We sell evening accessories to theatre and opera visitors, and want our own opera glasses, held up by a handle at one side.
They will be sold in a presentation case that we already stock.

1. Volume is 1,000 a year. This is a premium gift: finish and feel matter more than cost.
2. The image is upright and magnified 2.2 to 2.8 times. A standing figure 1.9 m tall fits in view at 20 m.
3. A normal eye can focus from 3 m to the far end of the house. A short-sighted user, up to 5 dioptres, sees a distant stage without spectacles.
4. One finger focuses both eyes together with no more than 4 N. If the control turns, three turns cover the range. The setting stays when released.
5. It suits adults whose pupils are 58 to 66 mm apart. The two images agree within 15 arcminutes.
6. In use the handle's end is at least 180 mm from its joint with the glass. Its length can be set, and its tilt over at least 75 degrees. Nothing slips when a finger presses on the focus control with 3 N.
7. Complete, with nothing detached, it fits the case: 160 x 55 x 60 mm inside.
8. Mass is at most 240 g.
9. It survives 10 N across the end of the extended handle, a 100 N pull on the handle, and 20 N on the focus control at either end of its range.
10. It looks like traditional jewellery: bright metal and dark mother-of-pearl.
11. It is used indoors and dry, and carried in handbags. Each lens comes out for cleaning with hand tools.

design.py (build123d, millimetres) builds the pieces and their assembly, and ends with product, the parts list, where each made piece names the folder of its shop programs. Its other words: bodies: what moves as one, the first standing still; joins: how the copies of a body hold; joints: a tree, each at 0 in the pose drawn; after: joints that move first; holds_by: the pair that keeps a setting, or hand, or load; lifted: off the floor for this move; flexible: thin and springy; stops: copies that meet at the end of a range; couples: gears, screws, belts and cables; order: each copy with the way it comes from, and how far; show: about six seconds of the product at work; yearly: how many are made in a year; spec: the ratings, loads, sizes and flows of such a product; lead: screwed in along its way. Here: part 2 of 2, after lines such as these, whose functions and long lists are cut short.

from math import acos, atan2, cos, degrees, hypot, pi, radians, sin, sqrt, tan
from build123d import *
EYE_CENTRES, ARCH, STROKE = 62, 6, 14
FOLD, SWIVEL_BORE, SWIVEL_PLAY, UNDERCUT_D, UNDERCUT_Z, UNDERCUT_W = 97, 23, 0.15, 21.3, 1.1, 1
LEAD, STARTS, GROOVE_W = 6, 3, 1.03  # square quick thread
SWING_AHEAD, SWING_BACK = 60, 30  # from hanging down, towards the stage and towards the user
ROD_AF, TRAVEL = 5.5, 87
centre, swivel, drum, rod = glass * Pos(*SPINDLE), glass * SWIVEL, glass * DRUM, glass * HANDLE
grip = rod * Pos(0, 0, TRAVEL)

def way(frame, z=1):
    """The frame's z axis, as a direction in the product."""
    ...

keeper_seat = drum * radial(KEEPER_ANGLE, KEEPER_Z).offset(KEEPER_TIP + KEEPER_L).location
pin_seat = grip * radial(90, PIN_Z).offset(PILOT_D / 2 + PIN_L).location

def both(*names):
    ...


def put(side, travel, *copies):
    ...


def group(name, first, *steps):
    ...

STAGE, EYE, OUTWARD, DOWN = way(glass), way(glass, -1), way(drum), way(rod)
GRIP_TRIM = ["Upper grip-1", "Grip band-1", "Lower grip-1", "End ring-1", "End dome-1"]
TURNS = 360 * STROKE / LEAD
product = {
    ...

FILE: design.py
    "joins": [
        ["Pivot stud-1", "Swivel ring-1", "braze"],  # with copper, in the furnace; then hardened as one
        ["Neck-1", "Pivot drum-1", "solder"],  # silver brazed before plating
        ["Rod-1", "Neck-1", "solder"],  # silver brazed before plating
        ["Centre bush-1", "Rear bridge-1", "solder"],  # these three are soft soldered, which keeps bridges and spring hard
        ["Front pivot-1", "Front bridge-1", "solder"],
        ["Friction spring-1", "Rod-1", "solder"],
        ["Fold stop-1", "Rear bridge-1", "stake"],
        ["Focus wheel-1", "Nut sleeve-1", "press"],
        *[[f"{a}-1", f"{b}-1", "glue"] for a, b in  # screwed, with thread lock
          [("Swivel collar", "Barrel"), ("Bridge nut", "Focus screw"), ("Drum lid", "Pivot stud"),
           ("Keeper screw", "Pivot drum")]],
        ["Centre button-1", "Eye bridge-1", "glue"],
        *[[cheek, "Nut sleeve-1", "glue"] for cheek in both("Wheel cheek")],
        *[[trim, "Core tube-1", "glue"] for trim in GRIP_TRIM],
        *[[f"{a}-{k}", f"{b}-{k}", "glue"] for k in (1, 2) for a, b in
          [("Barrel covering", "Barrel"), ("Felt liner", "Barrel"), ("Eyecup rim", "Eyecup"), ("Face ring", "Eyecup")]],
    ],
    "joints": [
        {"name": "focus", "type": "hinge", "on": "frame", "moves": "wheel", "at": list(centre.position), "axis": STAGE,
         "range": [-TURNS, 0], "holds_by": ["Thrust washer-1", "Nut sleeve-1"], "lifted": True},
        {"name": "draw", "type": "slide", "on": "frame", "moves": "eyepieces", "at": list(centre.position), "axis": EYE,
         "range": [-STROKE, 0], "holds_by": ["Felt liner-1", "Draw tube-1"], "lifted": True},
        {"name": "fold", "type": "hinge", "on": "frame", "moves": "swivel", "at": list(swivel.position), "axis": STAGE,
         "range": [0, FOLD], "after": {"extend": -TRAVEL}, "holds_by": ["Fold spring-1", "Swivel ring-1"], "lifted": True},
        {"name": "swing", "type": "hinge", "on": "swivel", "moves": "arm", "at": list(drum.position), "axis": OUTWARD,
         "range": [-SWING_BACK, SWING_AHEAD], "holds_by": ["Keyed washer-1", "Pivot drum-1"], "lifted": True},
        {"name": "extend", "type": "slide", "on": "arm", "moves": "grip", "at": list(grip.position), "axis": DOWN,
         "range": [-TRAVEL, 0], "holds_by": ["Friction spring-1", "Core tube-1"], "lifted": True},
    ],
    "couples": [{"follows": "draw", "drive": "focus", "ratio": LEAD / 360, "starts": STARTS,
                 "between": ["Focus screw-1", "Nut sleeve-1"]}],
    "stops": [
        {"joint": "draw", "at": 0, "between": ["Focus screw-1", "Centre bush-1"]},
        {"joint": "draw", "at": -STROKE, "between": ["Eye bridge-1", "Collar-1"]},
        {"joint": "fold", "at": 0, "between": ["Swivel ring-1", "Fold stop-1"]},
        {"joint": "fold", "at": FOLD, "between": ["Upper grip-1", "Rear bridge-1"]},
        {"joint": "swing", "at": SWING_AHEAD, "between": ["Pivot drum-1", "Swivel ring-1"]},
        {"joint": "swing", "at": -SWING_BACK, "between": ["Pivot drum-1", "Swivel ring-1"]},
        {"joint": "extend", "at": 0, "between": ["Ferrule-1", "Friction spring-1"]},
        {"joint": "extend", "at": -TRAVEL, "between": ["Ferrule-1", "Neck-1"]},
    ],
    "order": [
        {"put": ["Rear bridge-1"]},
        *put(EYE, 10, "Fold stop-1", "Centre bush-1"),
        group("swivel", "Swivel ring-1", *put(OUTWARD, 10, "Pivot stud-1")),
        *[group(f"barrel {k}", f"Barrel-{k}", *put(EYE, 35, f"Barrel covering-{k}"), *put(STAGE, 35, f"Felt liner-{k}"))
          for k in (1, 2)],
        *put(STAGE, 10, "@barrel 1"), *put(EYE, 10, "Fold spring-1", "@swivel", "Swivel collar-1"),
        *put(STAGE, 10, "@barrel 2"), *put(EYE, 10, "Collar-1"),
        group("spindle", "Nut sleeve-1", *put(EYE, 20, "Focus wheel-1", "Wheel cheek-1"), *put(STAGE, 25, "Wheel cheek-2"),
              {"put": ["Focus screw-1"], "from": EYE, "travel": 15, "lead": LEAD, "at": list(centre.position)}),
        *put(STAGE, 55, "Focus spring-1", "Thrust washer-1", "@spindle"),
        group("front", "Front bridge-1", *put(STAGE, 10, "Front pivot-1"), *put(EYE, 10, "Thrust washer-2")),
        *put(STAGE, 10, "@front", *both("Objective cell")),
        *[group(f"eyepiece {k}", f"Eyecup-{k}",
                *put(EYE, 10, f"Eye lens-{k}", f"Eye lens ring-{k}", f"Eyecup rim-{k}", f"Face ring-{k}")) for k in (1, 2)],
        *put(EYE, 35, *both("Draw tube"), "Eye bridge-1", "@eyepiece 1", "@eyepiece 2"),
        *put(EYE, 15, "Bridge nut-1", "Centre button-1"),
        *put(STAGE, 15, *both("Objective lens", "Objective ring")),  # last of the optics: they align the images
        group("grip", "Core tube-1", *put(DOWN, 100, *GRIP_TRIM)),
        group("handle", "Pivot drum-1", *put(DOWN, 20, "Neck-1", "Rod-1", "Ferrule-1", "Friction spring-1", "@grip"),
              *put(way(pin_seat), 5, "Ferrule screw-1")),
        *put(OUTWARD, 15, "@handle", "Keyed washer-1", "Disc spring-1", "Drum lid-1"),
        *put(way(keeper_seat), 6, "Keeper screw-1"),
    ],
    "show": [
        {"move": {"focus": -TURNS}, "seconds": 1.2},
        {"move": {"extend": -TRAVEL}, "seconds": 0.8},
        {"move": {"fold": FOLD}, "seconds": 0.9},
        {"move": {"fold": 0}, "seconds": 0.9},
        {"move": {"extend": 0}, "seconds": 0.8},
        {"move": {"swing": SWING_AHEAD}, "seconds": 0.6},
        {"move": {"swing": 0, "focus": 0}, "seconds": 1.3},
    ],
    "spec": {"grams": 185,
             "work": [{"drive": "focus", "by": "finger", "out": "draw", "travel": STROKE}],
             # against the stops: 10 N across the end of the handle, a pull on the grip, 20 N on the wheel's rim
             "loads": [{"joint": "fold", "newton_metres": 2}, {"joint": "swing", "newton_metres": 2},
                       {"joint": "extend", "newtons": 100}, {"joint": "focus", "newton_metres": 0.2}]},
}
